We build teaching equipment to order, mostly one machine at a time for a single school or college. Customers now ask for a small servo-driven delta robot that pupils can watch, program and take apart.

1. About 25 a year, each built singly. Mid-priced: cost matters, but it must look and last like a machine, not a toy.
2. Payload 200 g, tool included. The tool stays level wherever it goes.
3. Work space at least 60 mm across and 50 mm high.
4. Pick and place (25 mm up, 60 mm across, 25 mm down) within 2 s, and back to the same spot within 2 mm, for an hour's lesson.
5. Everything that moves stays within a 400 mm circle and 300 mm of height, tool and cables aside.
6. Under 1.5 kg without supply and stop button, as pupils carry it.
7. It stands, base down, on our bench pedestals: flat tops 150 mm across, at least 50 mm tall, which we can drill for M6.
8. It takes our present tools: a 30 mm spigot that enters from below, a flange with six M3 screws on a 40 mm circle, and a 3 mm pin on that circle midway between two screws. Tools need 5 V at up to 1 A and a control signal.
9. It runs from a 5 V, 40 W supply and takes commands by USB.
10. A stop button cuts the drives without relying on software. After a stop or a power failure anywhere in the work space, it comes to rest without damage.
11. Pupils will grab it. A hand squeezing its thin links together with 100 N must not leave them bent.
12. All repairs with ordinary hand tools. Dry classrooms only.

# The design

**What it carries and what hands do to it**

The moving platform with its joints and half the rods comes to about 304 g, so with the payload the links hold (0.20 + 0.304) × 9.81 = 4.9 N. That is little. The hard cases are a hand's 100 N squeeze, a servo stalled against a stop, and a power failure with the platform raised.

**Reach against the tilt of the ball joints**

Each of three chains has a 62 mm lever and two parallel 174 mm links, which keep the platform level. The levers run from 25° below level to 65° above.

The platform's height is 21 + 62 sin a + √(174² − d²), where d is the level distance from elbow to platform joint. At 30 mm off centre, the worst d is 66 with the lever low and 97 with it high. The usable heights are then 156 to 222 mm, 66 in all. A 50 mm lever would give only 49.

The servo flange sits on a radius of the base, so the lever's middle plane lies 13.4 mm beside it, while the platform's tips lie on the radius. The seats are simple and the platform's seams radial, but the links lean sideways even at the centre. At 30 mm out they tilt asin(43.4/174) = 14.4°. Joints rated at 15° leave almost nothing, so I specify 18° and let the controller use 15°. That allows 2 × (174 sin 15° − 13.4) = 63 mm across. A limit of 16.5° would allow 72, but a hand's squeeze adds 1.7° and would end at 18.2°.

**Choosing the servo**

| Drive | Verdict |
|---|---|
| Micro hobby servo, about 0.2 N m stall | too weak off centre |
| Standard hobby servo, 0.92 N m stall | chosen |
| Industrial servo and gearbox | strong and precise, but too dear and heavy here |

On the centre line the platform rises at most 73 mm per radian of lever. Each servo holds 4.9/3 × 0.073 = 0.12 N m, plus about 0.05 for the lever and its joints. Off centre I estimate 0.28 N m, still to be tested. Hobby servos have no lasting rating; I assume a third of stall, 0.3 N m, which leaves little.

For the 60 mm crossing in 0.8 s, acceleration is 4 × 0.06/0.8² = 0.38 m/s², 4% of gravity. The levers turn at about 80°/s near the middle, against 350°/s available. Travel must be at least 90° + 14.4° for one spline tooth; I order 108°.

**Hanging a lever on a hobby servo's bearings**

There is no outer bearing, so the lever stays close to the case. A one-piece lever would save screws, but would need steps on both faces and a spline in a larger part. Instead a 7 mm horn takes the 25-tooth spline, and two like halves clamp round it. The lever's middle plane then lies 4 mm above the servo's bearing boss. At stall the spline sees 0.92/0.0028 = 329 N on 25 × 3.4 × 0.24 mm of tooth face, or 16 MPa.

**Links that survive a squeeze**

100 N at mid-span of a 5 mm rod gives 100 × 174/4 = 4350 N mm, over 12.3 mm³: 354 MPa. That bends 6061 but neither 7075, which yields near 500, nor cold-drawn C45 steel, which I order to yield at 500 or more. A 4 mm rod would see 690.

While it is squeezed, a rod also tilts its ball joints further. In 7075 that is 100 × 174²/(16 × 71000 × 30.7) = 0.087 rad or 5°, which takes them from 15° past their 18°. Steel, at 210000 MPa, bends a third as far: 0.029 rad or 1.7°. So the rods are steel, though they weigh 88 g more. Magnetic ball joints are cheaper to fit but part when pulled, so I use steel ball joints with safety clips. A squeeze presses each ball against the closed side of its socket.

Turned spacers, 2.7 mm long, set the balls of every pair 16 + 2 × (2.7 + 9) = 39.4 mm apart at both ends. That spacing needs no adjustment.

**One star or three thirds**

A one-piece platform needs no seam hardware. Three like segments from flat bar can hide a pocket in each seam face, which takes out 33 g, though the seams' screws and pins add some of it back, and a damaged third can be replaced alone. It is a close call; I take the segments. Spring pins round the tip screws dowel the seams. Their holes run through at full width, with washers under the nuts, so a 4 mm drift drives the pins out; from blind holes they would take a small internal puller.

The three segments share the bore for the tool's spigot. At 30 ± 0.2 mm it could come out at 29.8, so it is 30.2 with a tolerance of 0 to +0.06. That leaves at least 0.1 mm all round, against 0.025 for the bore's place in its segment and 0.02 for the pins' holes.

**A base that is also the electronics box**

The 36 mm base has a 25 mm pocket above and a 9 mm bay below, with a 2 mm web between. The bay holds the board. Each servo lead turns back under its case, passes a notch and runs in a groove under the arm, so no servo lead crosses a moving joint. Tool wires run outside, from a socket in the back wall, or through the central opening if the pedestal is bored for them.

Three stalled servos at 2.1 A plus the tool's 1 A draw 7.3 A, or 36.5 W. Two switches in series feed the servos, each held by its own contact of the stop button.

**Landing when the power goes**

The inner rods pass over the base arms. On the centre line they clear them by 3.9 mm at −25° and would touch near −30°. One screw of each servo therefore carries a polyurethane buffer, on which a pin in the horn lands at −25°; it meets metal at −28°. At stall the pin presses with 0.92/0.0116 = 79 N. A resistor across the dead servo supply slows the sinking. Springs or brakes would hold the platform up, but add load, parts and cost; off centre that price must be paid.

**Pieces and processes at 25 a year**

No piece justifies a mould or die.

| Piece | Material | Process and what it asks |
|---|---|---|
| Base | 6061-T6 | plasma blank, milled from both faces, indexed for three servo seats |
| Horn | 6061-T6 | milled; undercut on the lathe so the broach has an exit |
| Lever half | 6061-T6 | milled, nearly all from the seam side |
| Platform segment | 6061-T6 | milled from flat bar, then from each seam |
| Rod | steel C45 | cold-drawn bar, threaded right- and left-hand, zinc-plated |
| Stud spacer, stop screw | stainless 303 | turned |
| Bay cover | PETG | printed, outer face down |
| Controller board | FR4 | four layers, assembled |

Aluminium pieces are anodised. Servos, ball joints, pins, buffers, the other screws, nuts and connectors are bought.

**Building and servicing it**

Servos go in lead first, then the board, plugs and cover. Levers are pushed on nearest to 20°, mid-range, with the servos at their centre pulse. A 7.5 mm gauge block between lever top and base top sets each zero. Turning a rod sets its link's length; all six are made equal on one jig. Low-strength thread lock lets hand tools undo the screws.

**Check against the brief**

| Need | Verdict |
|---|---|
| 25 a year, mid-priced | no moulds or dies; not costed, which must be done before release; how long the servos' gears and potentiometers last is to be tested |
| 200 g, level tool | level met by the parallel links, with balls 39.4 mm apart at both ends; strength met on the centre line; off centre to be tested |
| 60 × 50 mm | met: 63 × 55 |
| 2 s cycle, 2 mm, one hour | to be tested; 1° of error in all three servos lifts the platform 73 × π/180 = 1.3 mm, and one servo 1° high with two 1° low shifts it about 2.5 mm sideways, past the 2 mm; so the servos must be shown to repeat more closely than that, or better ones chosen |
| 400 mm circle, 300 mm high | met: about 351 and 260 |
| 1.5 kg | met: about 1.3 by estimate |
| Pedestal | met: three M6 bolts; levers dip 14.5 mm below the base, and the pedestal is at least 50 mm tall |
| Tools | met for the six M3, three pin holes and powered socket; met for the spigot by the sum, with 0.1 mm free all round against 0.045 of error, but its fit in the joined segments is to be tested |
| 5 V, 40 W, USB | met: about 37 W at worst, logic included |
| Stop without software | met by the circuit; the button, with two break contacts, is a separate bought unit |
| Rest without damage | **missed off centre**: the levers sink unevenly, and joints can reach 18° before all buffers are met |
| 100 N squeeze | met for the rods: 354 MPa against 500; met for the ball joints under power, as 15° + 1.7° = 16.7° stays within 18°, with the servos' error to be tested; **missed** for them after a power failure off centre, when they may already lie at 18° |
| Hand tools, dry rooms | hand tools met, as a drift parts the platform's seams; dry rooms met, with greased joints without boots |

Still open: only the controller keeps the joints within their tilt. What they bear at 18° with a servo stalled must be worked out, or a stop added that spares them. The slot that lets the lead through each servo's window breaks about 1 mm into the two outer screw holes of each servo seat. One of them holds the stop screw, so the thin wall there needs a sum for the 79 N of a stalled servo.

The model that follows lacks one change, which holds up its release: give each lever a balance spring and a friction disc that keep the platform where the power leaves it; size both with and without payload, and test them off centre.

design.py (build123d, millimetres) builds the pieces and their assembly, and ends with product, the parts list, where each made piece names the folder of its shop programs. Its other words: bodies: what moves as one, the first standing still; joins: how the copies of a body hold; joints: a tree, each at 0 in the pose drawn; flexible: thin and springy; stops: copies that meet at the end of a range; loops: pins that close a linkage; cables: drawn only; order: each copy with the way it comes from, and how far; show: about six seconds of the product at work; stands: false if it is held, hung or bolted down; mounted: what a wall, door or bench holds; yearly: how many are made in a year; spec: the ratings, loads, sizes and flows of such a product; drives: what moves each axis; tools: tool points with their payload; tolerances: datums, sizes and fits that matter, by piece. Part 1 of 2:

FILE: design.py
"""Small rotary delta robot for teaching: three hobby servos, three split levers, six ball-ended rods and a star-shaped platform."""

from math import acos, asin, atan2, cos, degrees, hypot, radians, sin, sqrt, tan

from build123d import *


# An arm's frame has x outward, y square to the arm's flange face and z up.
ARM_ANGLES = (-90, 30, 150)
LEVER_POSE = (34, 15, 18)  # above level
LEVER_RANGE = (-25, 65)  # a quarter turn of the servo; at its low end the levers rest on their buffers and dip 14.5 below the base, and the inner rods clear the arms by 3.9
EDGE_BREAK = 0.3

# Base
BASE_R, BASE_H, ARM_W, ARM_TIP_R = 125, 36, 15, 10
SIDE_DIST, SIDE_SKEW, SIDE_BLEND = 37.5, -7, 10
POCKET_WALL, POCKET_DEPTH, POCKET_R = 10, 25, 10
OPENING_DIST, OPENING_R, OPENING_CHAMFER = 12.5, 10, 1  # a rounded triangle through the pocket's floor
MOUNT_D, MOUNT_PCD = 8, 41  # three M6 bolts hold it on a pedestal 100 to 200 across, which bears the rim too
SERVO_R, AXIS_Z = 93, 21
WINDOW_L, WINDOW_W = 41, 20.5  # standard-size servo seat
WINDOW_R, WINDOW_RELIEF = 2.6, 0.4  # round corners, relieved for the case's edges
LEAD_WAY = (5.5, 7.5)  # in the window's outer end: passes the servo's grommet with the lead folded over it
TRAP_FLATS, TRAP_DEPTH, TRAP_R = 7.2, 1.8, 0.8  # the servo's nuts are sunk in traps, as no spanner has room there
SERVO_HOLES, M4_CLEAR = (48, 10), 4.5  # standard-size servo screw pattern

# Bay, lead grooves and ports in the base's underside
BAY_WALL, BAY_DEPTH, BAY_CORNER = 3, 9, 3.2
CENTRE_BOSS_R, MOUNT_BOSS_R = 17, 6
GROOVE_W, GROOVE_START, GROOVE_END = 10, 55, 98
NOTCH_R, NOTCH_W, NOTCH_EDGE_R = 86, 8, 1.2
PAD_AT, PAD_D, PAD_Z = (45, 3), 7.5, 7.5
SEAT_AT, SEAT_Z = (103, -ARM_W / 2), 3.3
COVER_THREAD_DEPTH, COVER_DRILL_DEPTH = 6.5, 8.5
PORTS = {"inlet": (-19, 15), "tool": (-3, 11), "stop": (12, 13), "usb": (28, 12)}  # place along the board's back edge, width

# Controller board and its cover
BOARD_T, BOARD_GAP, BOARD_TIP, BOARD_CORNER = 1.0, 0.5, 55, 1
HEADER_R, HEADER_PITCH, HEADER_PIN, HEADER_BODY = 47, 2.54, 0.64, (1.5, 4.04)
PLUG_L, PLUG_W, PLUG_H, PLUG_KEY, PLUG_GRIP = 14, 7.8, 2.4, 0.7, 0.04  # JR servo plug, keyed by its two bevels
SHROUD_L, SHROUD_WALL, SHROUD_PLAY = 6, 0.6, 0.1
INLET_BACK, PH_BACK, USB_BACK = 13.1, 6.25, 3.2  # from the base's back face to each footprint's origin
INLET_BODY, INLET_WALL, INLET_MOUTH, INLET_LUG = (9.9, 9, 5), 0.6, 6, (1.4, 2, 3)
PH_POLES = {"tool": 3, "stop": 4}  # JST PH sockets for the tool's and the stop button's plugs
PH_BODY, PH_MOUTH = (3.9, 7.6, 4.8), (2.9, 4.85, 3.5)  # the widths are beyond the row of pins
PH_PITCH, PH_PIN, PH_HOLE = 2, 0.5, 0.75
USB_SHELL, USB_MOUTH, USB_TONGUE = (7.5, 5, 2.5), (6.9, 3.5, 1.9), (5, 0.6)  # USB Micro-B
PIN_TAIL = 0.7  # all pins are cropped after soldering, to stay clear of the bay's floor
HEADER_PIN_L, HEADER_HOLE = 6, 1.0
INLET_PINS = [(-2.5, 0, 1.9), (2.5, 0, 1.9), (-5.5, 10, 1.0), (5.5, 10, 1.0)]  # XT30PW-M: x, y, hole
COVER_T, COVER_SKIN, COVER_GAP, POST_D = 2, 0.6, 0.4, 7
RECESSES = {"inlet": (15, COVER_SKIN), "tool": (8, 1), "stop": (8, 1)}  # under the tall sockets: length from the base's back face, floor
COVER_SINK = 0.5  # only the base's metal bears on the pedestal
WIRE_D, WIRE_PITCH = 1.2, 1.3

# Standard-size servo; its z is the output axis, with 0 under the flanges. Motor, gears, bearings and potentiometer are one with the case
CASE_L, CASE_W, CASE_R = 40, 19.8, 1
CASE_BOTTOM, CASE_SEAM, CASE_SHOULDER, CASE_TOP = -29, -26, 6.4, 7.4
BOTTOM_BEVEL, TOP_BEVEL, CASE_SEAM_W = 1.8, 0.9, 0.25
SHAFT_OFFSET = 10.5
FLANGE_L, FLANGE_W, FLANGE_T, FLANGE_SLOT, RIB_W, RIB_H = 54, 18.6, 2.5, 2.6, 1.4, 2
LABEL_X, LABEL_L, LABEL_W, LABEL_H = -18.4, 12.8, 17.6, 2
GEAR_BULGE_X, GEAR_BULGE_R, PIN_BULGE_X, PIN_BULGE_R, BULGE_H = -21, 6.8, -11.6, 2.3, 1.2
GEAR_ROOF_X, GEAR_ROOF_Z, BEARING_BOSS_R, BEARING_BOSS_Z = -4, 8.6, 4.6, 9.4
GROMMET_Z, GROMMET_SIZE = -23.5, (3, 6, 4)  # the lead leaves the end face under the shaft, as on every standard servo
SPLINE_TEETH, SPLINE_D, SPLINE_ROOT_D, SPLINE_L = 25, 5.9, 5.3, 3.4  # 25T servo spline; the shaft's teeth run to its end, and the length is that of the horn's
SERVO_TRAVEL = 108  # for pulses of 0.9 to 2.1 ms; it covers the levers' range on whichever tooth lies nearest to mid range
JOURNAL_D, JOURNAL_PLAY, JOURNAL_Z, SHAFT_THREAD = 6, 0.06, 1, 7.5
AXIS_R = SERVO_R + SHAFT_OFFSET

# Horn and lever
LEVER_L, LEVER_Y, LEVER_W, LEVER_H, LEVER_END_R = 62, 13.4, 16, 15, 2
BLOCK_START, BLOCK_L = 19.5, 50
HORN_L, HORN_T = 39.5, 7
SOCKET_DEPTH, SPLINE_PILOT, SPLINE_GRIP = 4, 5.4, 0.02  # blind spline, a tight push fit that the centre screw draws home
SPLINE_RELIEF_D = 6.2  # an undercut behind the horn's teeth frees the broach's chips and lets the shaft's end seat on the floor
CLAMP_X, CLAMP_HOLES, M3_CLOSE, M3_CLEAR = 29.5, (10, 8.4), 3.2, 3.4
CLAMP_GAP = 0.2  # the halves close on the horn before they meet
DOWEL_D, DOWEL_L, DOWEL_XS = 3, 8, (44, 55)  # two ISO 2338 dowels in the seam keep a lever's two balls in line
DOWEL_SEAT, DOWEL_PILOT, DOWEL_PILOT_DEPTH = 4.4, 2.8, 5
HALF_T = (LEVER_W - CLAMP_GAP) / 2
HORN_Y = LEVER_Y - HORN_T / 2

# Lever stop: behind the horn, a grooved pin lands on a buffer that the servo's lower outer screw carries
STOP_AT = (SERVO_HOLES[0] / 2 - SHAFT_OFFSET, SERVO_HOLES[1] / 2)
STOP_HEAD_D, STOP_SHANK_D, STOP_SHANK_L, STOP_THREAD = 7, 4.4, 11, 7.5  # the plain shank bears in the base's hole
BUFFER_D, BUFFER_BORE, BUFFER_L = 6, 4, 3
LIP_D, LIP_T = 4.8, 0.7  # keeps the buffer on; the pin meets it 3 degrees past the range, where the rods still clear the arms by 1.6
STOP_KEY, STOP_KEY_DEPTH, STOP_KEY_PILOT_DEPTH = 2.05, 2.5, 3  # for a 2 mm hex key
STOP_PIN_UP, STOP_PIN_SEAT = 5, 4.2
RIDGE_D, RIDGE_ARC = 3.1, 12  # ISO 8741, for blind holes: three ridges rise from the end that is driven in to the pin's middle; their grooves are left off

# Angle ball joint DIN 71802 CS, size 8 - M5, with safety clip, of the make that is rated at 18 degrees each way with its clip on
BALL_D, BALL_PLAY, BALL_TILT = 8, 0.06, 18
HEAD_D, MOUTH_Z, SHANK_D, SHANK_L, SHANK_THREAD = 12.8, -4.2, 8, 22, 10.2
RING_WIRE, RING_Z, RING_R, RING_GROOVE_R = 0.8, -1.6, 4.15, 4.85
CLIP_WIRE, CLIP_PLAY, CLIP_LEG_R, CLIP_LEG_ANGLE, CLIP_LEG_L = 1, 0.1, 4.6, 35, 9.6  # the leg passes through the head, under the ball
CLIP_X, CLIP_R, CLIP_BEND, CLIP_WRAP, CLIP_LIP = 6, 4.3, 15, 230, 1  # the bow snaps into a groove round the shank
NECK_D, NECK_FLARE, COLLAR_D, COLLAR_T, COLLAR_FLATS = 4, 2.4, 8, 2, 7
STUD_D, STUD_L, STUD_PLAIN, SHOULDER = 5, 10.2, 1.5, 9
BALL_SPACING = 39.4
SPACER_D, SPACER_BORE = 7, 5.2
SPACER_L = (BALL_SPACING - LEVER_W) / 2 - SHOULDER

# Rods: right-hand thread below and left-hand above, so that turning one sets its link's length
LINK_L, ROD_D, ROD_ENGAGED, ROD_THREAD, ROD_CHAMFER = 174, 5, 8, 10, 0.6
ROD_L = LINK_L - 2 * (SHANK_L - ROD_ENGAGED)

# Platform
PLATFORM_R, PLATFORM_T, FLANK_R, PLATFORM_BORE = 77, 15, 92, 30.2  # the bore takes a 30 spigot
TIP_W = LEVER_W  # so that the rods of a pair are parallel
WRIST_R, TIP_SCREW_R, TIP_SCREW_PITCH = 64.5, 73, 8
HOLLOW_R, HOLLOW_SIZE, HOLLOW_DEPTH = 37, (36, 10), 6  # a pocket in each seam face lightens what the servos carry
SLEEVE_D, SLEEVE_BORE, SLEEVE_L, SLEEVE_SLIT = 4.5, 3.5, 12, 0.5  # ISO 13337 pins round the tip screws dowel each seam, and so keep a pair's two balls in line
SLEEVE_SINK = 0.3  # they go in from the heads' side, once the three segments lie together, and a drift drives them out from the nuts' side
TOOL_PCD, TOOL_THREAD, TOOL_DRILL = 40, 7, 9  # a tool passes up through the bore, which centres it; six M3 in the underside hold its flange, and a 3 mm dowel clocks it

# Fasteners
PAN_SCREWS = {3: (5.6, 2.4, 20), 4: (8, 3.1, 20)}  # ISO 7045: head diameter, head height, length
NUTS = {3: (5.5, 2.4), 4: (7, 3.2)}  # ISO 4032: across flats, height
M3, M3_CORE, M4 = 3, 2.5, 4
CSK_D, CSK_H, CSK_KEY = 6.72, 1.86, 2  # ISO 10642 M3
SHORT_CSK_L, LONG_CSK_L = 8, 12
WASHER_D, WASHER_T = 6, 0.5  # ISO 7092 M3 under the platform screws' heads and nuts: they span the pins' holes and keep the screws' tips off the sockets

ARMS = [Rot(0, 0, a) for a in ARM_ANGLES]
BAY = Rot(0, 0, SIDE_SKEW)  # its y points to the base's back face
BOARD = BAY * Pos(0, 0, PAD_Z) * Rot(0, 180, 0)  # the parts hang down, toward the cover
ON_BOARD = {
    "inlet": Pos(PORTS["inlet"][0], SIDE_DIST - INLET_BACK, BOARD_T),
    **{name: Pos(PORTS[name][0], SIDE_DIST - PH_BACK, BOARD_T) for name in PH_POLES},
    "usb": Pos(PORTS["usb"][0], SIDE_DIST - USB_BACK, BOARD_T),
}
HEADERS = [arm * Pos(HEADER_R, -ARM_W / 2, PAD_Z - BOARD_T) * Rot(180, 0, 0) for arm in ARMS]
PADS = [arm * Pos(*PAD_AT) for arm in ARMS]
SEATS = [arm * Pos(*SEAT_AT) for arm in ARMS]
FROM_START = (Align.MIN, Align.CENTER)
STANDING = (Align.CENTER, Align.CENTER, Align.MIN)
HANGING = (Align.CENTER, Align.CENTER, Align.MAX)


def radius(point):
    return hypot(point.X, point.Y)


def base_outline():
    with BuildSketch() as plan:
        RegularPolygon(SIDE_DIST, 3, major_radius=False, rotation=ARM_ANGLES[0] + SIDE_SKEW)
        with Locations([arm * Pos(0, -ARM_W / 2) for arm in ARMS]):
            Rectangle(BASE_R, ARM_W, align=FROM_START)
        fillet([v for v in plan.vertices() if radius(v) < BASE_R - 1], SIDE_BLEND)
    return plan.sketch


def rounded_triangle(side_dist, corner_r):
    with BuildSketch() as plan:
        RegularPolygon(side_dist, 3, major_radius=False, rotation=ARM_ANGLES[0] + SIDE_SKEW)
        fillet(plan.vertices(), corner_r)
    return plan.sketch


def pocket_outline():
    return rounded_triangle(SIDE_DIST - POCKET_WALL, POCKET_R)


def opening_outline():
    return rounded_triangle(OPENING_DIST, OPENING_R)


def mount_places(skew=SIDE_SKEW):
    return [Rot(0, 0, a + 180 + skew) * Pos(MOUNT_PCD / 2, 0) for a in ARM_ANGLES]


def boss_outline(gap=0, skew=SIDE_SKEW):
    """The island round the opening and the bolt holes, which bears on the pedestal."""
    with BuildSketch() as plan:
        Circle(CENTRE_BOSS_R + gap)
        with Locations(mount_places(skew)):
            Circle(MOUNT_BOSS_R + gap)
        fillet([v for v in plan.vertices() if abs(radius(v) - CENTRE_BOSS_R - gap) < 0.01], BAY_CORNER - gap)
    return plan.sketch


def bay_outline(gap=0, to_seats=False):
    """The bay with a groove along each arm."""
    end = SEAT_AT[0] + GROOVE_W / 2 if to_seats else GROOVE_END
    boss = boss_outline(gap)
    with BuildSketch() as plan:
        RegularPolygon(SIDE_DIST - BAY_WALL - gap, 3, major_radius=False, rotation=ARM_ANGLES[0] + SIDE_SKEW)
        with Locations([arm * Pos((GROOVE_START + end) / 2, -ARM_W / 2) for arm in ARMS]):
            SlotOverall(end - GROOVE_START - 2 * gap, GROOVE_W - 2 * gap)
        add(boss, mode=Mode.SUBTRACT)
    return plan.sketch


def notch_outline(arm):
    """The way of a servo's lead through the wall of its groove, rounded on both sides so that it can't chafe."""
    wall, mouth = (ARM_W - GROOVE_W) / 2, 2 * BAY_CORNER
    middle = arm * Pos(NOTCH_R, wall / 2 - ARM_W)
    with BuildSketch() as plan:
        with Locations(middle):
            Rectangle(NOTCH_W, wall + mouth)
            with GridLocations(0, wall + mouth, 1, 2):
                SlotOverall(NOTCH_W + mouth + 3 * NOTCH_EDGE_R, mouth)
        fillet(plan.vertices().sort_by_distance(middle.position)[:4], NOTCH_EDGE_R)
    return plan.sketch


def port_outline(x, width):
    """An opening through the base's back face."""
    with BuildSketch() as plan, Locations(BAY * Pos(-x, SIDE_DIST - BAY_WALL / 2)):
        RectangleRounded(width, BAY_WALL + 2 * BAY_CORNER + 1, BAY_CORNER)
    return plan.sketch


def deep_outline():
    """The bay less the three pads that the board is clamped on."""
    bay = bay_outline()
    with BuildSketch() as plan:
        add(bay)
        with Locations([pad * Rot(0, 0, 60 + SIDE_SKEW) * Pos(PAD_D / 2, 0) for pad in PADS]):
            SlotOverall(2 * PAD_D, PAD_D, mode=Mode.SUBTRACT)
        roots = [v for v in plan.vertices() if any(PAD_D / 2 + 0.1 < (Vector(v) - pad.position).length < PAD_D for pad in PADS)]
        fillet(roots, BAY_CORNER)
    return plan.sketch


def flange_face(arm):
    return Plane(arm * Pos(SERVO_R, 0, AXIS_Z) * Rot(-90, 0, 0))


def window_outline():
    """A servo's seat, with x toward the arm's tip and y down."""
    inset = 2 * (WINDOW_R - WINDOW_RELIEF)
    with BuildSketch() as plan:
        RectangleRounded(WINDOW_L, WINDOW_W, WINDOW_R)
        with GridLocations(WINDOW_L - inset, WINDOW_W - inset, 2, 2):
            Circle(WINDOW_R)
        with Locations((WINDOW_L / 2, 0)):
            RectangleRounded(2 * LEAD_WAY[0], LEAD_WAY[1], WINDOW_R)
    return plan.sketch


def trap_outline():
    with BuildSketch() as plan:
        RegularPolygon(TRAP_FLATS / 2, 6, major_radius=False, rotation=30)
        fillet(plan.vertices(), TRAP_R)
    return plan.sketch


def make_base():
    outline, pocket, opening, window, trap = base_outline(), pocket_outline(), opening_outline(), window_outline(), trap_outline()
    ways = [notch_outline(arm) for arm in ARMS] + [port_outline(*port) for port in PORTS.values()]
    bay, deep, seats = bay_outline(), deep_outline(), bay_outline(to_seats=True)
    with BuildPart() as base:
        extrude(outline, BASE_H)
        fillet([e for e in base.edges().group_by(Axis.Z)[0] if radius(e.center()) > BASE_R - 1], ARM_TIP_R)
        extrude(Pos(0, 0, BASE_H) * pocket, -POCKET_DEPTH, mode=Mode.SUBTRACT)
        extrude(opening, BASE_H, mode=Mode.SUBTRACT)
        floor = base.faces().filter_by(Plane.XY).sort_by(Axis.Z)[1]
        chamfer(floor.inner_wires()[0].edges(), OPENING_CHAMFER)
        with Locations(mount_places()):
            Hole(MOUNT_D / 2)
        for arm in ARMS:
            with BuildSketch(flange_face(arm)):
                add(window)
                with GridLocations(*SERVO_HOLES, 2, 2):
                    Circle(M4_CLEAR / 2)
            extrude(amount=-ARM_W, mode=Mode.SUBTRACT)
            with BuildSketch(flange_face(arm).offset(-ARM_W)), GridLocations(*SERVO_HOLES, 2, 2):
                add(trap)
            extrude(amount=TRAP_DEPTH, mode=Mode.SUBTRACT)
        # Bay for the board and the leads
        extrude(seats, SEAT_Z, mode=Mode.SUBTRACT)
        extrude(bay, PAD_Z, mode=Mode.SUBTRACT)
        extrude(deep, BAY_DEPTH, mode=Mode.SUBTRACT)
        for way in ways:
            extrude(way, BAY_DEPTH, mode=Mode.SUBTRACT)
        with Locations([pad * Pos(0, 0, PAD_Z) for pad in PADS] + [seat * Pos(0, 0, SEAT_Z) for seat in SEATS]):
            Cylinder(M3 / 2, COVER_THREAD_DEPTH, align=STANDING, mode=Mode.SUBTRACT)
            Cylinder(M3_CORE / 2, COVER_DRILL_DEPTH, align=STANDING, mode=Mode.SUBTRACT)
    return base.part


def spline_points(grip=0):
    diameters = (SPLINE_D - grip, SPLINE_ROOT_D - grip)
    turns = [radians(180 * i / SPLINE_TEETH) for i in range(2 * SPLINE_TEETH)]
    return [(diameters[i % 2] / 2 * cos(a), diameters[i % 2] / 2 * sin(a)) for i, a in enumerate(turns)]


def bar_outline(start, end):
    with BuildSketch() as plan:
        with Locations((start, 0)):
            Rectangle(end - start, LEVER_H, align=FROM_START)
        fillet(plan.vertices().group_by(Axis.X)[-1], LEVER_END_R)
    return plan.sketch


def horn_outline():
    bar = bar_outline(0, HORN_L)
    with BuildSketch() as plan:
        add(bar)
        Circle(LEVER_H / 2)
    return plan.sketch


def stop_pin_place():
    """Where on the horn the pin just touches the buffer at the low end of the range; y points down."""
    x, y, _ = (Rot(0, 0, LEVER_RANGE[0]) * Pos(*STOP_AT)).position
    return Pos(x + sqrt(((BUFFER_D + DOWEL_D) / 2) ** 2 - (y + STOP_PIN_UP) ** 2), -STOP_PIN_UP)


def make_horn():
    outline = horn_outline()
    with BuildPart() as horn:
        extrude(outline, HORN_T)
        with Locations((CLAMP_X, 0)), GridLocations(*CLAMP_HOLES, 2, 2):
            Hole(M3_CLOSE / 2)
        with Locations((0, 0, HORN_T)):  # the centre screw lies flush
            CounterSinkHole(M3_CLOSE / 2, CSK_D / 2, counter_sink_angle=90)
        Cylinder(SPLINE_PILOT / 2, SOCKET_DEPTH, align=STANDING, mode=Mode.SUBTRACT)
        with BuildSketch():  # 25T servo spline
            Polygon(*spline_points(SPLINE_GRIP), align=None)
        extrude(amount=SPLINE_L, mode=Mode.SUBTRACT)
        with Locations((0, 0, SPLINE_L)):
            Cylinder(SPLINE_RELIEF_D / 2, SOCKET_DEPTH - SPLINE_L, align=STANDING, mode=Mode.SUBTRACT)
        with Locations(stop_pin_place()):
            Cylinder(DOWEL_D / 2, STOP_PIN_SEAT, align=STANDING, mode=Mode.SUBTRACT)
            Cylinder(DOWEL_PILOT / 2, DOWEL_PILOT_DEPTH, align=STANDING, mode=Mode.SUBTRACT)
    return horn.part


def make_stop_screw():
    """Its head bears on z = 0, like that of the servo's other screws."""
    _, head_h, length = PAN_SCREWS[M4]
    top = head_h + BUFFER_L + LIP_T
    with BuildPart() as screw:
        Cylinder(STOP_HEAD_D / 2, head_h, align=STANDING)
        Cylinder(BUFFER_BORE / 2, top, align=STANDING)
        with Locations((0, 0, top)):
            Cylinder(LIP_D / 2, LIP_T, align=HANGING)
        Cylinder(STOP_SHANK_D / 2, STOP_SHANK_L, align=HANGING)
        Cylinder(M4 / 2, length, align=HANGING)
        ends = screw.edges().filter_by(GeomType.CIRCLE).group_by(Axis.Z)
        chamfer(ends[0], ROD_CHAMFER)
        chamfer(ends[-1], EDGE_BREAK)
        with BuildSketch(Plane.XY.offset(top)):
            RegularPolygon(STOP_KEY / 2, 6, major_radius=False)
        extrude(amount=-STOP_KEY_DEPTH, mode=Mode.SUBTRACT)
        with Locations((0, 0, top)):
            Cylinder(STOP_KEY / 2, STOP_KEY_PILOT_DEPTH, align=HANGING, mode=Mode.SUBTRACT)
    return screw.part


def make_stop_buffer():
    with BuildPart() as buffer:
        Cylinder(BUFFER_D / 2, BUFFER_L, align=STANDING)
        Hole(BUFFER_BORE / 2)
    return buffer.part


def make_lever_half():
    """Its seam face is z = 0; the two halves of a lever are alike."""
    outline = bar_outline(BLOCK_START, BLOCK_START + BLOCK_L)
    with BuildPart() as half:
        extrude(outline, HALF_T)
        with BuildSketch():
            Rectangle(HORN_L, 2 * LEVER_H, align=FROM_START)
        extrude(amount=(HORN_T - CLAMP_GAP) / 2, mode=Mode.SUBTRACT)
        with Locations((CLAMP_X, 0)), GridLocations(*CLAMP_HOLES, 2, 2):
            Hole(M3_CLOSE / 2)
        with Locations((LEVER_L, 0)):
            Hole(STUD_D / 2)
        with Locations([(x, 0) for x in DOWEL_XS]):
            Cylinder(DOWEL_D / 2, DOWEL_SEAT, align=STANDING, mode=Mode.SUBTRACT)
            Cylinder(DOWEL_PILOT / 2, DOWEL_PILOT_DEPTH, align=STANDING, mode=Mode.SUBTRACT)
    return half.part


def segment_outline():
    """A third of the platform, between the middles of two of its arms."""
    half = TIP_W / 2
    right, left = (Rot(0, 0, a) for a in ARM_ANGLES[1:])
    corners = [right * Pos(PLATFORM_R, 0), right * Pos(PLATFORM_R, half), Pos(0, half / sin(radians(60))), left * Pos(PLATFORM_R, -half), left * Pos(PLATFORM_R, 0)]
    with BuildSketch() as plan:
        Polygon((0, 0), *[c.position for c in corners], align=None)
        fillet(plan.vertices().sort_by(Axis.Y)[1], FLANK_R)
        Circle(PLATFORM_BORE / 2, mode=Mode.SUBTRACT)
    return plan.sketch


def seam_faces():
    """The segment's two seam faces, with x outward along the arm and z out of the metal: first that of the screws' heads, then that of the nuts."""
    return [Plane(Rot(0, 0, a) * Pos(0, 0, PLATFORM_T / 2) * Rot(turn, 0, 0)) for a, turn in zip(ARM_ANGLES[1:], (90, -90))]


def tip_screw_places(seam):
    return [Location(seam) * Pos(TIP_SCREW_R, side * TIP_SCREW_PITCH / 2) for side in (-1, 1)]


def tool_places():
    """A segment's share of the tool's circle: a thread, the dowel's hole and another thread."""
    return [Rot(0, 0, angle) * Pos(0, TOOL_PCD / 2) for angle in (-30, 0, 30)]


def make_platform_segment():
    outline, (head_side, nut_side), tool = segment_outline(), seam_faces(), tool_places()
    with BuildPart() as segment:
        extrude(outline, PLATFORM_T)
        chamfer(segment.edges().group_by(Axis.Z)[0] + segment.edges().group_by(Axis.Z)[-1], EDGE_BREAK)
        for seam in (head_side, nut_side):
            with Locations(seam), Locations((WRIST_R, 0)):
                Hole(STUD_D / 2, depth=TIP_W)
            with BuildSketch(seam), Locations((HOLLOW_R, 0)):
                SlotOverall(*HOLLOW_SIZE)
            extrude(amount=-HOLLOW_DEPTH, mode=Mode.SUBTRACT)
        with Locations(tip_screw_places(head_side) + tip_screw_places(nut_side)):
            Hole(SLEEVE_D / 2, depth=TIP_W)
        with Locations(tool[::2]):
            Cylinder(M3 / 2, TOOL_THREAD, align=STANDING, mode=Mode.SUBTRACT)
            Cylinder(M3_CORE / 2, TOOL_DRILL, align=STANDING, mode=Mode.SUBTRACT)
        with Locations(tool[1]):
            Cylinder(DOWEL_D / 2, DOWEL_SEAT, align=STANDING, mode=Mode.SUBTRACT)
            Cylinder(DOWEL_PILOT / 2, DOWEL_PILOT_DEPTH, align=STANDING, mode=Mode.SUBTRACT)
    return segment.part


def make_rod():
    with BuildPart() as rod:
        Cylinder(ROD_D / 2, ROD_L, align=STANDING)
        chamfer(rod.edges().filter_by(GeomType.CIRCLE), ROD_CHAMFER)
    return rod.part


def make_stud_spacer():
    with BuildPart() as spacer:
        Cylinder(SPACER_D / 2, SPACER_L, align=STANDING)
        Hole(SPACER_BORE / 2)
    return spacer.part


def board_holes():
    """Screw holes and the holes of the connectors' pins: x, y, diameter."""
    holes = [(BOARD.inverse() * pad, M3_CLOSE) for pad in PADS]
    holes += [(BOARD.inverse() * header * Pos(0, k * HEADER_PITCH), HEADER_HOLE) for header in HEADERS for k in (-1, 0, 1)]
    holes += [(ON_BOARD["inlet"] * Pos(x, y), d) for x, y, d in INLET_PINS]
    holes += [(ON_BOARD[name] * pin, PH_HOLE) for name, poles in PH_POLES.items() for pin in GridLocations(PH_PITCH, 0, poles, 1)]
    return [(at.position.X, at.position.Y, d) for at, d in holes]


def board_outline():
    boss = boss_outline(BOARD_GAP, skew=0)
    with BuildSketch() as plan:
        RegularPolygon(SIDE_DIST - BAY_WALL - BOARD_GAP, 3, major_radius=False, rotation=-90)
        RegularPolygon(BOARD_TIP, 3, major_radius=False, rotation=90, mode=Mode.INTERSECT)
        for x, width in PORTS.values():
            with Locations((x, SIDE_DIST - BOARD_GAP)):
                Rectangle(width - 2 * BOARD_GAP, 2 * BAY_WALL, align=(Align.CENTER, Align.MAX))
        fillet(plan.vertices(), BOARD_CORNER)
        add(boss, mode=Mode.SUBTRACT)
    return plan.sketch


def make_controller_board():
    outline = board_outline()
    with BuildPart() as board:
        extrude(outline, BOARD_T)
        for x, y, d in board_holes():
            with Locations((x, y)):
                Hole(d / 2)
    return board.part


def make_bay_cover():
    outline = bay_outline(COVER_GAP, to_seats=True)
    with BuildPart() as cover:
        extrude(outline, COVER_T)
        for name, (length, floor) in RECESSES.items():  # on all three sides, so that the cover fits any way round
            x, width = PORTS[name]
            with PolarLocations(0, 3), Locations(BAY * Pos(-x, SIDE_DIST, floor)):
                Box(width, 2 * length, COVER_T, align=STANDING, mode=Mode.SUBTRACT)
        with Locations(PADS):
            Cylinder(POST_D / 2, PAD_Z - BOARD_T - COVER_SINK, align=STANDING)
        with Locations(SEATS):
            Cylinder(GROOVE_W / 2 - COVER_GAP, SEAT_Z - COVER_SINK, align=STANDING)
        with Locations([at * Rot(180, 0, 0) for at in PADS + SEATS]):
            CounterSinkHole(M3_CLEAR / 2, CSK_D / 2, counter_sink_angle=90)
    return cover.part


def make_servo_case():
    middle = (-SHAFT_OFFSET, 0)
    levels = ((CASE_BOTTOM, BOTTOM_BEVEL), (CASE_SEAM, 0), (CASE_SHOULDER, 0), (CASE_TOP, TOP_BEVEL))
    with BuildPart() as case:
        for z, inset in levels:
            with BuildSketch(Plane.XY.offset(z)), Locations(middle):
                RectangleRounded(CASE_L - 2 * inset, CASE_W - 2 * inset, CASE_R - 0.4 * inset)
        loft(ruled=True)
        with BuildSketch(Plane.XY.offset(CASE_SEAM)), Locations(middle):  # seam of the bottom cover
            Rectangle(CASE_L + 2, CASE_W + 2)
            RectangleRounded(CASE_L - 2 * CASE_SEAM_W, CASE_W - 2 * CASE_SEAM_W, CASE_R, mode=Mode.SUBTRACT)
        extrude(amount=CASE_SEAM_W, mode=Mode.SUBTRACT)
        with BuildSketch(), Locations(middle):  # flanges with open holes
            RectangleRounded(FLANGE_L, FLANGE_W, 1)
            with GridLocations(*SERVO_HOLES, 2, 2):
                Circle(M4_CLEAR / 2, mode=Mode.SUBTRACT)
            with GridLocations(FLANGE_L, SERVO_HOLES[1], 2, 2):
                Rectangle(FLANGE_L - SERVO_HOLES[0], FLANGE_SLOT, mode=Mode.SUBTRACT)
        extrude(amount=FLANGE_T)
        with BuildSketch(Plane.XZ), Locations((-SHAFT_OFFSET, FLANGE_T)):  # flange ribs
            Polygon((-FLANGE_L / 2, 0), (FLANGE_L / 2, 0), (CASE_L / 2, RIB_H), (-CASE_L / 2, RIB_H), align=None)
        extrude(amount=RIB_W / 2, both=True)
        top = Plane.XY.offset(CASE_TOP)
        with BuildSketch(top), Locations((GEAR_ROOF_X, 0)):  # roof over the output gear
            RectangleRounded(CASE_L / 2 - SHAFT_OFFSET - TOP_BEVEL - GEAR_ROOF_X - 0.1, CASE_W - 2 * TOP_BEVEL - 0.2, CASE_R, align=FROM_START)
        extrude(amount=GEAR_ROOF_Z - CASE_TOP, taper=20)
        with BuildSketch(top):
            Circle(BEARING_BOSS_R)
        extrude(amount=BEARING_BOSS_Z - CASE_TOP)
        with BuildSketch(top), Locations((LABEL_X, 0)):
            Rectangle(LABEL_L, LABEL_W)
        extrude(amount=LABEL_H, taper=25)
        for x, r in ((GEAR_BULGE_X, GEAR_BULGE_R), (PIN_BULGE_X, PIN_BULGE_R)):
            with BuildSketch(top), Locations((x, 0)):
                Circle(r)
            extrude(amount=BULGE_H, taper=20)
        with BuildSketch(Plane.YZ.offset(CASE_L / 2 - SHAFT_OFFSET)), Locations((0, GROMMET_Z)):
            RectangleRounded(*GROMMET_SIZE[1:], 1)
        extrude(amount=GROMMET_SIZE[0], taper=10)
        with Locations((0, 0, JOURNAL_Z - JOURNAL_PLAY)):
            Cylinder((JOURNAL_D + JOURNAL_PLAY) / 2, HORN_Y, align=STANDING, mode=Mode.SUBTRACT)
    return case.part


def make_servo_output():
    tip = HORN_Y + SOCKET_DEPTH
    with BuildPart() as output:
        with Locations((0, 0, JOURNAL_Z)):
            Cylinder(JOURNAL_D / 2, BEARING_BOSS_Z - JOURNAL_Z, align=STANDING)
        with BuildSketch(Plane.XY.offset(BEARING_BOSS_Z)):
            Polygon(*spline_points(), align=None)
        extrude(amount=tip - BEARING_BOSS_Z)
        with Locations((0, 0, tip)):
            Hole(M3 / 2, SHAFT_THREAD)
    return output.part


def round_shank(x, r, angle):
    """A point beside a socket's shank; the angle counts from -y toward the mouth."""
    return Vector(x, -r * cos(radians(angle)), -r * sin(radians(angle)))


def make_ball_socket():
    """The ball's centre is the origin, the shank points along x and the mouth along -z."""
    seat = (BALL_D + BALL_PLAY) / 2
    with BuildPart() as socket:
        with BuildSketch() as half:
            Circle(HEAD_D / 2)
            Rectangle(SHANK_L, SHANK_D, align=FROM_START)
            fillet([v for v in half.vertices() if abs(v.Y - SHANK_D / 2) < 0.01 and v.X < SHANK_L - 1], 0.8)
            split(bisect_by=Plane.XZ, keep=Keep.BOTTOM)
        revolve(axis=Axis.X)
        chamfer(socket.edges().group_by(Axis.X)[-1], EDGE_BREAK)
        split(bisect_by=Plane.XY.offset(MOUTH_Z))
        with BuildSketch(Plane.XZ):  # seat, ring groove and mouth
            with BuildLine():
                RadiusArc((0, seat), (seat, 0), seat)
                groove_top, groove_bottom = RING_Z + RING_WIRE / 2 + 0.02, RING_Z - RING_WIRE / 2 - 0.02
                Polyline((seat, 0), (seat, groove_top), (RING_GROOVE_R, groove_top), (RING_GROOVE_R, groove_bottom), (seat, groove_bottom),
                         (seat, MOUTH_Z + 1), (seat + 0.4, MOUTH_Z), (0, MOUTH_Z), (0, seat))
            make_face()
        revolve(axis=Axis.Z, mode=Mode.SUBTRACT)
        with Locations(Plane.YZ.offset(SHANK_L)):
            Hole(ROD_D / 2, SHANK_THREAD)
        with Locations(Plane.YZ.offset(CLIP_X)):  # groove and hole for the safety clip
            Torus(CLIP_R, (CLIP_WIRE + CLIP_PLAY) / 2, mode=Mode.SUBTRACT)
        with Locations(Plane(round_shank(0, CLIP_LEG_R, CLIP_LEG_ANGLE), z_dir=(1, 0, 0))):
            Cylinder((CLIP_WIRE + CLIP_PLAY) / 2, HEAD_D, mode=Mode.SUBTRACT)
    return socket.part


def make_snap_ring():
    with BuildPart() as ring:
        with BuildSketch(Plane.XZ), Locations((RING_R, RING_Z)):
            Circle(RING_WIRE / 2)
        revolve(axis=Axis.Z, revolution_arc=340)
    return ring.part


def make_safety_clip():
    """It lies as in its socket."""
    tip, knee = (round_shank(side * CLIP_LEG_L / 2, CLIP_LEG_R, CLIP_LEG_ANGLE) for side in (-1, 1))
    angles = [CLIP_LEG_ANGLE - CLIP_BEND - k * CLIP_WRAP / 2 for k in range(3)]
    with BuildPart() as clip:
        with BuildLine() as wire:
            Line(tip, knee)
            bow = ThreePointArc(*[round_shank(CLIP_X, CLIP_R, angle) for angle in angles])
            Spline(knee, bow @ 0, tangents=[(1, 0, 0), bow % 0])
            TangentArc(bow @ 1, round_shank(CLIP_X, CLIP_R + CLIP_LIP, angles[-1]) + (bow % 1) * CLIP_LIP, tangent=bow % 1)
        with BuildSketch(Plane(tip, z_dir=(1, 0, 0))):
            Circle(CLIP_WIRE / 2)
        sweep(path=wire.wire())
    return clip.part


def make_ball_stud():
    """The ball's centre is the origin, and the thread points along -z."""
    ball, neck, collar, end = BALL_D / 2, NECK_D / 2, COLLAR_D / 2, -SHOULDER - STUD_L
    throat, collar_top = -sqrt(ball**2 - neck**2), COLLAR_T - SHOULDER
    with BuildPart() as stud:
        with BuildSketch(Plane.XZ):
            with BuildLine():
                ThreePointArc((0, ball), (ball, 0), (neck, throat))
                Line((neck, throat), (neck, collar_top + NECK_FLARE))
                TangentArc((neck, collar_top + NECK_FLARE), (collar - EDGE_BREAK, collar_top), tangent=(0, -1))
                Polyline((collar - EDGE_BREAK, collar_top), (collar, collar_top - EDGE_BREAK), (collar, -SHOULDER), (STUD_D / 2, -SHOULDER),
                         (STUD_D / 2, end + 0.5), (STUD_D / 2 - 0.5, end), (0, end), (0, ball))
            make_face()
        revolve(axis=Axis.Z)
        with Locations((0, 0, -SHOULDER)), GridLocations(COLLAR_FLATS + 1, 0, 2, 1):
            Box(1, COLLAR_D, 2 * COLLAR_T, align=STANDING, mode=Mode.SUBTRACT)
    return stud.part


def make_pan_screw(d):
    head, height, length = PAN_SCREWS[d]
    with BuildPart() as screw:
        with BuildSketch(Plane.XZ):
            with BuildLine():
                Polyline((0, height), (0, -length), (0.38 * d, -length), (d / 2, 0.12 * d - length), (d / 2, 0), (head / 2, 0), (head / 2, 0.45 * height))
                RadiusArc((head / 2, 0.45 * height), (0.3 * head, 0.92 * height), -0.3 * head)
                Line((0.3 * head, 0.92 * height), (0, height))
            make_face()
        revolve(axis=Axis.Z)
        for plane in (Plane.XZ, Plane.YZ):  # cross recess
            with BuildSketch(plane), Locations((0, height)):
                Polygon((-0.3 * head, 0), (-0.08 * head, -0.7 * height), (0.08 * head, -0.7 * height), (0.3 * head, 0), align=None)
            extrude(amount=0.06 * head, both=True, mode=Mode.SUBTRACT)
    return screw.part


def make_countersunk_screw(length):
    with BuildPart() as screw:
        with BuildSketch(Plane.XZ):
            Polygon((0, 0), (0, -length), (M3 / 2 - EDGE_BREAK, -length), (M3 / 2, EDGE_BREAK - length), (M3 / 2, -CSK_H), (CSK_D / 2, 0), align=None)
        revolve(axis=Axis.Z)
        with BuildSketch():
            RegularPolygon(CSK_KEY / 2, 6, major_radius=False)
        extrude(amount=-0.7 * CSK_H, mode=Mode.SUBTRACT)
    return screw.part


def make_nut(d):
    flats, height = NUTS[d]
    corner = flats / 2 / cos(radians(30))
    bevel = (corner + 0.1 - flats * 0.48) * tan(radians(30))
    with BuildPart() as nut:
        with BuildSketch(Plane.XZ):
            Polygon((d / 2, 0), (flats * 0.48, 0), (corner + 0.1, bevel), (corner + 0.1, height - bevel), (flats * 0.48, height), (d / 2, height), align=None)
        revolve(axis=Axis.Z)
        with BuildSketch():
            RegularPolygon(corner, 6)
        extrude(amount=height, mode=Mode.INTERSECT)
    return nut.part


def make_washer():
    with BuildPart() as washer:
        Cylinder(WASHER_D / 2, WASHER_T, align=STANDING)
        Hole(M3_CLOSE / 2)
    return washer.part


def make_dowel():
    with BuildPart() as dowel:
        Cylinder(DOWEL_D / 2, DOWEL_L, align=STANDING)
        chamfer(dowel.edges().filter_by(GeomType.CIRCLE), EDGE_BREAK)
    return dowel.part


def make_stop_pin():
    dowel = make_dowel()
    with BuildPart() as pin:
        add(dowel)
        for angle in (0, 120, 240):
            with BuildSketch(Plane.XZ.rotated((0, 0, angle))):
                Polygon((0, DOWEL_L / 2), (RIDGE_D / 2, DOWEL_L / 2), (DOWEL_D / 2, DOWEL_L - EDGE_BREAK), (0, DOWEL_L - EDGE_BREAK), align=None)
            revolve(axis=Axis.Z, revolution_arc=RIDGE_ARC)
    return pin.part


def make_seam_pin():
    with BuildPart() as pin:
        Cylinder(SLEEVE_D / 2, SLEEVE_L, align=HANGING)
        chamfer(pin.edges().filter_by(GeomType.CIRCLE), EDGE_BREAK)
        Hole(SLEEVE_BORE / 2)
        Box(SLEEVE_D, SLEEVE_SLIT, SLEEVE_L, align=(Align.MIN, Align.CENTER, Align.MAX), mode=Mode.SUBTRACT)
    return pin.part


def plug_outline(play=0):
    with BuildSketch() as face:
        Rectangle(PLUG_W + 2 * play, PLUG_H + 2 * play)
        chamfer(face.vertices().group_by(Axis.Y)[-1], PLUG_KEY)
    return face.sketch


def make_servo_header():
    """Three right-angle pins in a shroud that takes the plug one way only; z = 0 is the board's face, and the plug comes from +x."""
    mouth = Plane.YZ.offset(HEADER_BODY[1]) * Pos(0, HEADER_PITCH / 2) * plug_outline(SHROUD_PLAY)
    wall = SHROUD_PLAY + SHROUD_WALL
    with BuildPart() as header:
        with Locations((HEADER_BODY[0], 0)):
            Box(HEADER_BODY[1] - HEADER_BODY[0] + SHROUD_L, PLUG_W + 2 * wall, (HEADER_PITCH + PLUG_H) / 2 + wall, align=(Align.MIN, Align.CENTER, Align.MIN))
        extrude(mouth, SHROUD_L, dir=(1, 0, 0), mode=Mode.SUBTRACT)
        with Locations((-HEADER_PIN / 2, 0, HEADER_PITCH / 2)), GridLocations(0, HEADER_PITCH, 1, 3):
            Box(HEADER_BODY[1] + HEADER_PIN_L, HEADER_PIN, HEADER_PIN, align=(Align.MIN, Align.CENTER, Align.CENTER))
        with Locations((0, 0, HEADER_PITCH / 2)), GridLocations(0, HEADER_PITCH, 1, 3):
            Box(HEADER_PIN, HEADER_PIN, HEADER_PITCH / 2 + BOARD_T + PIN_TAIL, align=HANGING)
    return header.part


def make_servo_plug():
    face = Plane.YZ * plug_outline()
    with BuildPart() as plug:
        extrude(face, PLUG_L, dir=(1, 0, 0))
        with BuildSketch(Plane.YZ), GridLocations(HEADER_PITCH, 0, 3, 1):
            Rectangle(HEADER_PIN - PLUG_GRIP, HEADER_PIN - PLUG_GRIP)
        extrude(amount=HEADER_PIN_L + 1, mode=Mode.SUBTRACT)
    return plug.part


def make_power_inlet():
    width, length, height = INLET_BODY
    front = Plane.XZ.offset(-INLET_BACK)
    with BuildPart() as inlet:
        with BuildSketch(front), Locations((0, height / 2)):
            RectangleRounded(width, height, 1)
        extrude(amount=length)
        with BuildSketch(front), Locations((0, height / 2)):
            RectangleRounded(width - 2 * INLET_WALL, height - 2 * INLET_WALL, 0.8)
        extrude(amount=INLET_MOUTH, mode=Mode.SUBTRACT)
        for x, y, hole in INLET_PINS:
            with Locations((x, y, height / 2)):
                Cylinder(hole / 2 - 0.1, height / 2 + BOARD_T + PIN_TAIL, align=HANGING)
        with BuildSketch(front.offset(1)), Locations([(x, height / 2) for x, _, _ in INLET_PINS[:2]]):  # contacts
            Circle(1)
        extrude(amount=INLET_BACK)
        with Locations([(x, y) for x, y, _ in INLET_PINS[2:]]):
            Box(*INLET_LUG, align=STANDING)
    return inlet.part


def make_ph_socket(poles):
    """The origin lies in the middle of its row of pins, and the plug comes from +y."""
    row, (rim, length, height) = (poles - 1) * PH_PITCH, PH_BODY
    front = Plane.XZ.offset(-PH_BACK).shift_origin((0, PH_BACK, height / 2))
    with BuildPart() as socket:
        with BuildSketch(front):
            Rectangle(row + rim, height)
        extrude(amount=length)
        with BuildSketch(front):  # mouth, with the slot for the plug's key
            Rectangle(row + PH_MOUTH[0], PH_MOUTH[2])
            Rectangle(row, height, align=(Align.CENTER, Align.MIN))
        extrude(amount=PH_MOUTH[1], mode=Mode.SUBTRACT)
        with GridLocations(PH_PITCH, 0, poles, 1), Locations((0, 0, height / 2)):
            Box(PH_PIN, PH_BACK - 1, PH_PIN, align=(Align.CENTER, Align.MIN, Align.CENTER))
            Cylinder(PH_PIN / 2, height / 2 + BOARD_T + PIN_TAIL, align=HANGING)
    return socket.part


def make_usb_socket():
    front = Plane.XZ.offset(-USB_BACK).shift_origin((0, USB_BACK, USB_SHELL[2] / 2))
    with BuildPart() as socket:
        with BuildSketch(front) as shell:
            Rectangle(USB_SHELL[0], USB_SHELL[2])
            chamfer(shell.vertices().group_by(Axis.Y)[0], 0.8)
        extrude(amount=USB_SHELL[1])
        with BuildSketch(front) as mouth:
            Rectangle(USB_MOUTH[0], USB_MOUTH[2])
            chamfer(mouth.vertices().group_by(Axis.Y)[0], 0.6)
            with Locations((0, USB_TONGUE[1] / 2)):
                Rectangle(*USB_TONGUE, mode=Mode.SUBTRACT)
        extrude(amount=USB_MOUTH[1], mode=Mode.SUBTRACT)
    return socket.part


FLIP = Rot(180, 0, 0)
SERVOS = [arm * Pos(AXIS_R, 0, AXIS_Z) * Rot(-90, 0, 0) for arm in ARMS]
OUTPUTS = [servo * Rot(0, 0, -angle) for servo, angle in zip(SERVOS, LEVER_POSE)]
LEVERS = [output * Pos(0, 0, LEVER_Y) for output in OUTPUTS]
ELBOWS = [lever * Pos(LEVER_L, 0) for lever in LEVERS]


def platform_centre():
    """The point, at the height of the studs, at which all three rod pairs have their length."""
    a, b, c = (elbow.position - (arm * Pos(WRIST_R, 0)).position for elbow, arm in zip(ELBOWS, ARMS))
    u, v = b - a, c - a
    normal = u.cross(v)
    middle = (normal.cross(u) * v.dot(v) + v.cross(normal) * u.dot(u)) / (2 * normal.dot(normal))
    return a + middle + normal.normalized() * sqrt(LINK_L**2 - middle.dot(middle))


CENTRE = platform_centre()
TIPS = [Pos(CENTRE) * arm * Rot(-90, 0, 0) for arm in ARMS]
WRISTS = [tip * Pos(WRIST_R, 0) for tip in TIPS]


def both_sides(places, distance):
    """Each place's outer side, then its inner side, with z pointing away from the seam."""
    return [place * side * Pos(0, 0, distance) for place in places for side in (Location(), FLIP)]


def pattern(places, x, pitches, z):
    rows = [(i * pitches[0] / 2, j * pitches[1] / 2) for i in ((-1, 1) if pitches[0] else (0,)) for j in (-1, 1)]
    return [place * Pos(x + dx, dy, z) for place in places for dx, dy in rows]


def z_of(place):
    return Plane(place).z_dir


def socket_place(stud, other):
    along = (other.position - stud.position).normalized()
    return Plane(stud.position, along, z_of(stud) - along * along.dot(z_of(stud))).location

ELBOW_STUDS, WRIST_STUDS = both_sides(ELBOWS, BALL_SPACING / 2), both_sides(WRISTS, BALL_SPACING / 2)
LOWER_SOCKETS = [socket_place(a, b) for a, b in zip(ELBOW_STUDS, WRIST_STUDS)]
UPPER_SOCKETS = [socket_place(b, a) for a, b in zip(ELBOW_STUDS, WRIST_STUDS)]
STOPS = [servo * Pos(*STOP_AT, FLANGE_T) for servo in SERVOS]
SERVO_SCREWS = [at for servo in SERVOS for at in pattern([servo], -SHAFT_OFFSET, SERVO_HOLES, FLANGE_T)[:-1]]  # the fourth is the stop screw
COVER = Pos(0, 0, COVER_SINK)

if __name__ == "__main__":
    base, horn, lever_half, segment, rod = make_base(), make_horn(), make_lever_half(), make_platform_segment(), make_rod()
    case, output = make_servo_case(), make_servo_output()
    socket, ring, clip, stud = make_ball_socket(), make_snap_ring(), make_safety_clip(), make_ball_stud()
    spacer, dowel, seam_pin = make_stud_spacer(), make_dowel(), make_seam_pin()
    stop_screw, buffer, stop_pin = make_stop_screw(), make_stop_buffer(), make_stop_pin()
    screw_m3, screw_m4, nut_m3, nut_m4 = make_pan_screw(3), make_pan_screw(4), make_nut(3), make_nut(4)
    short_screw, long_screw = make_countersunk_screw(SHORT_CSK_L), make_countersunk_screw(LONG_CSK_L)
    washer, header, plug = make_washer(), make_servo_header(), make_servo_plug()
    assembly = Compound(children=[
        Location() * base,  # Base-1
        *[at * case for at in SERVOS],  # Servo case
        *[at * output for at in OUTPUTS],  # Servo output
        *[at * screw_m4 for at in SERVO_SCREWS],  # Servo screw
        *[at * stop_screw for at in STOPS],  # Stop screw
        *[at * Pos(0, 0, PAN_SCREWS[M4][1]) * buffer for at in STOPS],  # Stop buffer
        *[at * FLIP * Rot(0, 0, 30) * nut_m4 for at in pattern(SERVOS, -SHAFT_OFFSET, SERVO_HOLES, TRAP_DEPTH - ARM_W)],  # Servo nut
        *[at * Pos(0, 0, HORN_Y) * horn for at in OUTPUTS],  # Horn
        *[at * stop_pin_place() * Pos(0, 0, HORN_Y + STOP_PIN_SEAT - DOWEL_L) * stop_pin for at in OUTPUTS],  # Stop pin
        *[at * Pos(0, 0, HORN_Y + HORN_T) * short_screw for at in OUTPUTS],  # Horn screw
        *[at * lever_half for at in both_sides(LEVERS, CLAMP_GAP / 2)],  # Lever half
        *[at * Pos(x, 0, -DOWEL_L / 2) * dowel for at in LEVERS for x in DOWEL_XS],  # Lever dowel
        *[at * screw_m3 for at in pattern(LEVERS, CLAMP_X, CLAMP_HOLES, LEVER_W / 2)],  # Lever screw
        *[at * FLIP * nut_m3 for at in pattern(LEVERS, CLAMP_X, CLAMP_HOLES, -LEVER_W / 2)],  # Lever nut
        *[at * stud for at in ELBOW_STUDS + WRIST_STUDS],  # Ball stud
        *[at * spacer for at in both_sides(ELBOWS + WRISTS, LEVER_W / 2)],  # Stud spacer
        *[at * socket for at in LOWER_SOCKETS],  # Ball socket
        *[at * socket for at in UPPER_SOCKETS],  # Left-hand ball socket
        *[at * ring for at in LOWER_SOCKETS + UPPER_SOCKETS],  # Snap ring
        *[at * clip for at in LOWER_SOCKETS + UPPER_SOCKETS],  # Safety clip
        *[at * Pos(SHANK_L - ROD_ENGAGED, 0) * Rot(0, 90, 0) * rod for at in LOWER_SOCKETS],  # Rod
        *[Pos(CENTRE) * arm * Rot(0, 0, -ARM_ANGLES[1]) * Pos(0, 0, -PLATFORM_T / 2) * segment for arm in ARMS],  # Platform segment
        *[at * seam_pin for at in pattern(TIPS, TIP_SCREW_R, (0, TIP_SCREW_PITCH), TIP_W / 2 - SLEEVE_SINK)],  # Seam pin
        *[at * washer for z in (TIP_W / 2, -TIP_W / 2 - WASHER_T) for at in pattern(TIPS, TIP_SCREW_R, (0, TIP_SCREW_PITCH), z)],  # Platform washer
        *[at * screw_m3 for at in pattern(TIPS, TIP_SCREW_R, (0, TIP_SCREW_PITCH), TIP_W / 2 + WASHER_T)],  # Platform screw
        *[at * FLIP * nut_m3 for at in pattern(TIPS, TIP_SCREW_R, (0, TIP_SCREW_PITCH), -TIP_W / 2 - WASHER_T)],  # Platform nut
        BOARD * make_controller_board(),  # Controller board-1
        BOARD * ON_BOARD["inlet"] * make_power_inlet(),  # Power inlet-1
        BOARD * ON_BOARD["tool"] * make_ph_socket(PH_POLES["tool"]),  # Tool socket-1
        BOARD * ON_BOARD["stop"] * make_ph_socket(PH_POLES["stop"]),  # Stop socket-1
        BOARD * ON_BOARD["usb"] * make_usb_socket(),  # USB socket-1
        *[at * header for at in HEADERS],  # Servo header
        *[at * Pos(HEADER_BODY[1], 0, HEADER_PITCH / 2) * plug for at in HEADERS],  # Servo plug
        COVER * make_bay_cover(),  # Bay cover-1
        *[COVER * at * FLIP * long_screw for at in PADS],  # Board screw
        *[COVER * at * FLIP * short_screw for at in SEATS],  # Cover screw
    ])


def copies(name, first, count=1):
    return [f"{name}-{first + i}" for i in range(count)]


def one(name, index):
    return f"{name}-{index + 1}"


def xyz(vector):
    return [round(v, 4) for v in vector]


def put(names, way, travel):
    return {"put": names, "from": xyz(way), "travel": travel}


UP, DOWN = Vector(0, 0, 1), Vector(0, 0, -1)
LINKS = [f"link {k + 1} {side}" for k in range(3) for side in ("outer", "inner")]
SOCKETS = ("Ball socket", "Left-hand ball socket")
SOLDERED = ["Power inlet-1", "Tool socket-1", "Stop socket-1", "USB socket-1", *copies("Servo header", 1, 3)]


def ball_range(stud, socket, stud_moves=False):
    """A socket leans BALL_TILT each way from square to its stud."""
    axis, leaning = z_of(stud), z_of(stud).cross(z_of(socket)) * (-1 if stud_moves else 1)
    across = axis.cross(min((Vector(1, 0, 0), Vector(0, 1, 0), UP), key=lambda way: round(abs(axis.dot(way)), 3))).normalized()
    used = {"tilt": degrees(asin(leaning.dot(across))), "lean": degrees(asin(leaning.dot(axis.cross(across))))}
    return {**{name: [round(end - angle, 1) for end in (-BALL_TILT, BALL_TILT)] for name, angle in used.items()}, "turn": [-180, 180]}


def lever_body(k):
    return [one("Servo output", k), one("Horn", k), one("Stop pin", k), one("Horn screw", k), *copies("Lever half", 2 * k + 1, 2), *copies("Lever screw", 4 * k + 1, 4),
            *copies("Lever nut", 4 * k + 1, 4), *copies("Lever dowel", 2 * k + 1, 2), *copies("Ball stud", 2 * k + 1, 2), *copies("Stud spacer", 2 * k + 1, 2)]


def link_body(i):
    return [one("Rod", i), *[one(name, i) for name in SOCKETS], *[one(name, end) for name in ("Snap ring", "Safety clip") for end in (i, i + 6)]]


def servo_steps(k):
    """The servo goes in lead first; the outer two nuts slide in from the arm's tip, between the grommet and their traps."""
    out = z_of(SERVOS[k])
    outer_nuts = {"put": copies("Servo nut", 4 * k + 3, 2), "path": [xyz(-out * 4.6), xyz(Plane(SERVOS[k]).x_dir * 12)]}
    return [put([one("Servo case", k), one("Servo output", k)], out, 45), put([*copies("Servo screw", 3 * k + 1, 3), one("Stop screw", k)], out, 25),
            put(copies("Servo nut", 4 * k + 1, 2), -out, 8), outer_nuts, put([one("Stop buffer", k)], out, 8)]


def stud_steps(i):
    out = z_of((ELBOW_STUDS + WRIST_STUDS)[i])
    return [put([one("Stud spacer", i)], out, 5), put([one("Ball stud", i)], out, 15)]


def lever_steps(k):
    """The lever goes on its spline nearest to mid range, while the servo holds its centre pulse.

    It is then mastered: it is level when a gauge block of 7.5 fills the step between its top and the base's top, and the processor stores that pulse as zero.
    """
    out = z_of(SERVOS[k])
    horn = [{"put": [one("Horn", k)]}, put([one("Stop pin", k)], -out, 8)]
    lever = [{"put": [one("Lever half", 2 * k + 1)]}, put(copies("Lever dowel", 2 * k + 1, 2), out, 10), put([f"@horn {k + 1}"], out, 15), put([one("Lever half", 2 * k)], out, 20),
             put(copies("Lever screw", 4 * k + 1, 4), out, 25), put(copies("Lever nut", 4 * k + 1, 4), -out, 8), *stud_steps(2 * k), *stud_steps(2 * k + 1)]
    return [{"group": f"horn {k + 1}", "steps": horn}, {"group": f"lever {k + 1}", "steps": lever}, put([f"@lever {k + 1}"], out, 30), put([one("Horn screw", k)], out, 12)]


def platform_steps():
    segments = [{"group": f"segment {k + 1}", "steps": [{"put": [one("Platform segment", k)]}, *stud_steps(6 + 2 * k), *stud_steps(6 + (2 * k + 3) % 6)]} for k in range(3)]
    steps = [{"put": ["@segment 1"]}, *[put([f"@segment {k + 1}"], (ARMS[k] * Rot(0, 0, 60) * Pos(1, 0)).position, 30) for k in (1, 2)]]
    for k, tip in enumerate(TIPS):
        steps += [put(copies(name, 2 * k + 1, 2), z_of(tip), 25) for name in ("Seam pin", "Platform washer", "Platform screw")]
        steps += [put(copies(name, first, 2), -z_of(tip), 8) for name, first in (("Platform washer", 2 * k + 7), ("Platform nut", 2 * k + 1))]
    return [*segments, {"group": "platform", "steps": steps}]


def link_steps(i):
    along = Plane(LOWER_SOCKETS[i]).x_dir
    steps = [{"put": [one("Rod", i)]}, put([one(SOCKETS[0], i)], -along, 15), put([one(SOCKETS[1], i)], along, 15)]
    steps += [put([one("Snap ring", end)], -z_of(LOWER_SOCKETS[i]), 8) for end in (i, i + 6)]  # the rings come fitted in their sockets
    return [{"group": LINKS[i], "steps": steps}, put([f"@{LINKS[i]}"], z_of(LOWER_SOCKETS[i]), 15)]


def clip_step(i):
    """The leg is pushed through the socket's head, and the bow is then swung onto the shank."""
    socket = (LOWER_SOCKETS + UPPER_SOCKETS)[i]
    along, leg = Plane(socket).x_dir, socket * Pos(round_shank(0, CLIP_LEG_R, CLIP_LEG_ANGLE))
    return {**put([one("Safety clip", i)], along, 12), "turn": {"at": xyz(leg.position), "axis": xyz(along), "angle": 120}}


def board_steps():
    """The board is laid in the upturned base; each plug is then laid in its open groove and pushed along it into the shroud."""
    steps = [{"put": ["Controller board-1"]}, put(SOLDERED, DOWN, 10)]
    plugs = [{"put": [one("Servo plug", k)], "path": [xyz(Plane(HEADERS[k]).x_dir * (SHROUD_L + 2)), xyz(DOWN * 10)]} for k in range(3)]
    return [{"group": "controller", "steps": steps}, put(["@controller"], DOWN, 20), *plugs, put(["Bay cover-1"], DOWN, 20),
            put(copies("Board screw", 1, 3) + copies("Cover screw", 1, 3), DOWN, 15)]


def servo_wire(k, core):
    """One core of a servo's flat lead: from the grommet down and back under the case, through the notch and along the groove to the plug."""
    # The lead's spare length lies folded in the groove
    side, middle, z = core * WIRE_PITCH, -ARM_W / 2, PAD_Z - BOARD_T - HEADER_PITCH / 2
    outlet = SERVO_R + CASE_L / 2 + GROMMET_SIZE[0]
    way = [((outlet, GROMMET_Z, AXIS_Z - side), (1, 0, 0)),
           ((outlet + 6 - 0.7 * side, GROMMET_Z + 1 + 0.7 * side, AXIS_Z - 7), (0, 0.15, -1)),
           ((outlet - 1, GROMMET_Z + 3 + side, z + 2.5), (-1, 0.1, 0)),
           ((NOTCH_R + 11 + 0.5 * side, -ARM_W - 4 + 0.9 * side, z + 2.5), (-1, 0.25, -0.15)),
           ((NOTCH_R + 0.8 * side, 1 - ARM_W + 0.6 * side, z + 1), (-0.7, 1, -0.1)),
           ((NOTCH_R - 10, middle + side, z), (-1, 0, 0)),
           ((HEADER_R + HEADER_BODY[1] + PLUG_L, middle + core * HEADER_PITCH, z), (-1, 0, 0))]
    return {"d": WIRE_D, "finish": "black plastic", "through": [["base", xyz((ARMS[k] * Pos(*at)).position), xyz((ARMS[k] * Pos(*to)).position)] for at, to in way]}


def move_to(target, seconds):
    """The three lever angles that bring the platform's centre to the target."""
    move = {}
    for k, arm in enumerate(ARMS):
        x, y, z = (arm.inverse() * Pos(*target)).position + Vector(WRIST_R - AXIS_R, -LEVER_Y, -AXIS_Z)
        spread = acos((LEVER_L**2 + x * x + y * y + z * z - LINK_L**2) / (2 * LEVER_L * hypot(x, z)))
        move[f"drive {k + 1}"] = round(degrees(atan2(z, x) - spread) - LEVER_POSE[k], 1)
    return {"move": move, "seconds": seconds}


# Pick and place, then the stroke on the centre line. The controller keeps every ball joint within its tilt.
WORK_PATH = [((-30, 0, 180), 0.6), ((-30, 0, 210), 0.5), ((-30, 0, 180), 0.5), ((30, 0, 180), 0.8), ((30, 0, 210), 0.5), ((30, 0, 180), 0.5),
             ((0, -30, 180), 0.6), ((0, 0, 156), 0.6), ((0, 0, 232), 0.9), (tuple(CENTRE), 0.7)]
ALUMINIUM = {"material": "aluminium 6061-T6", "finish": "#74778c anodised aluminium"}
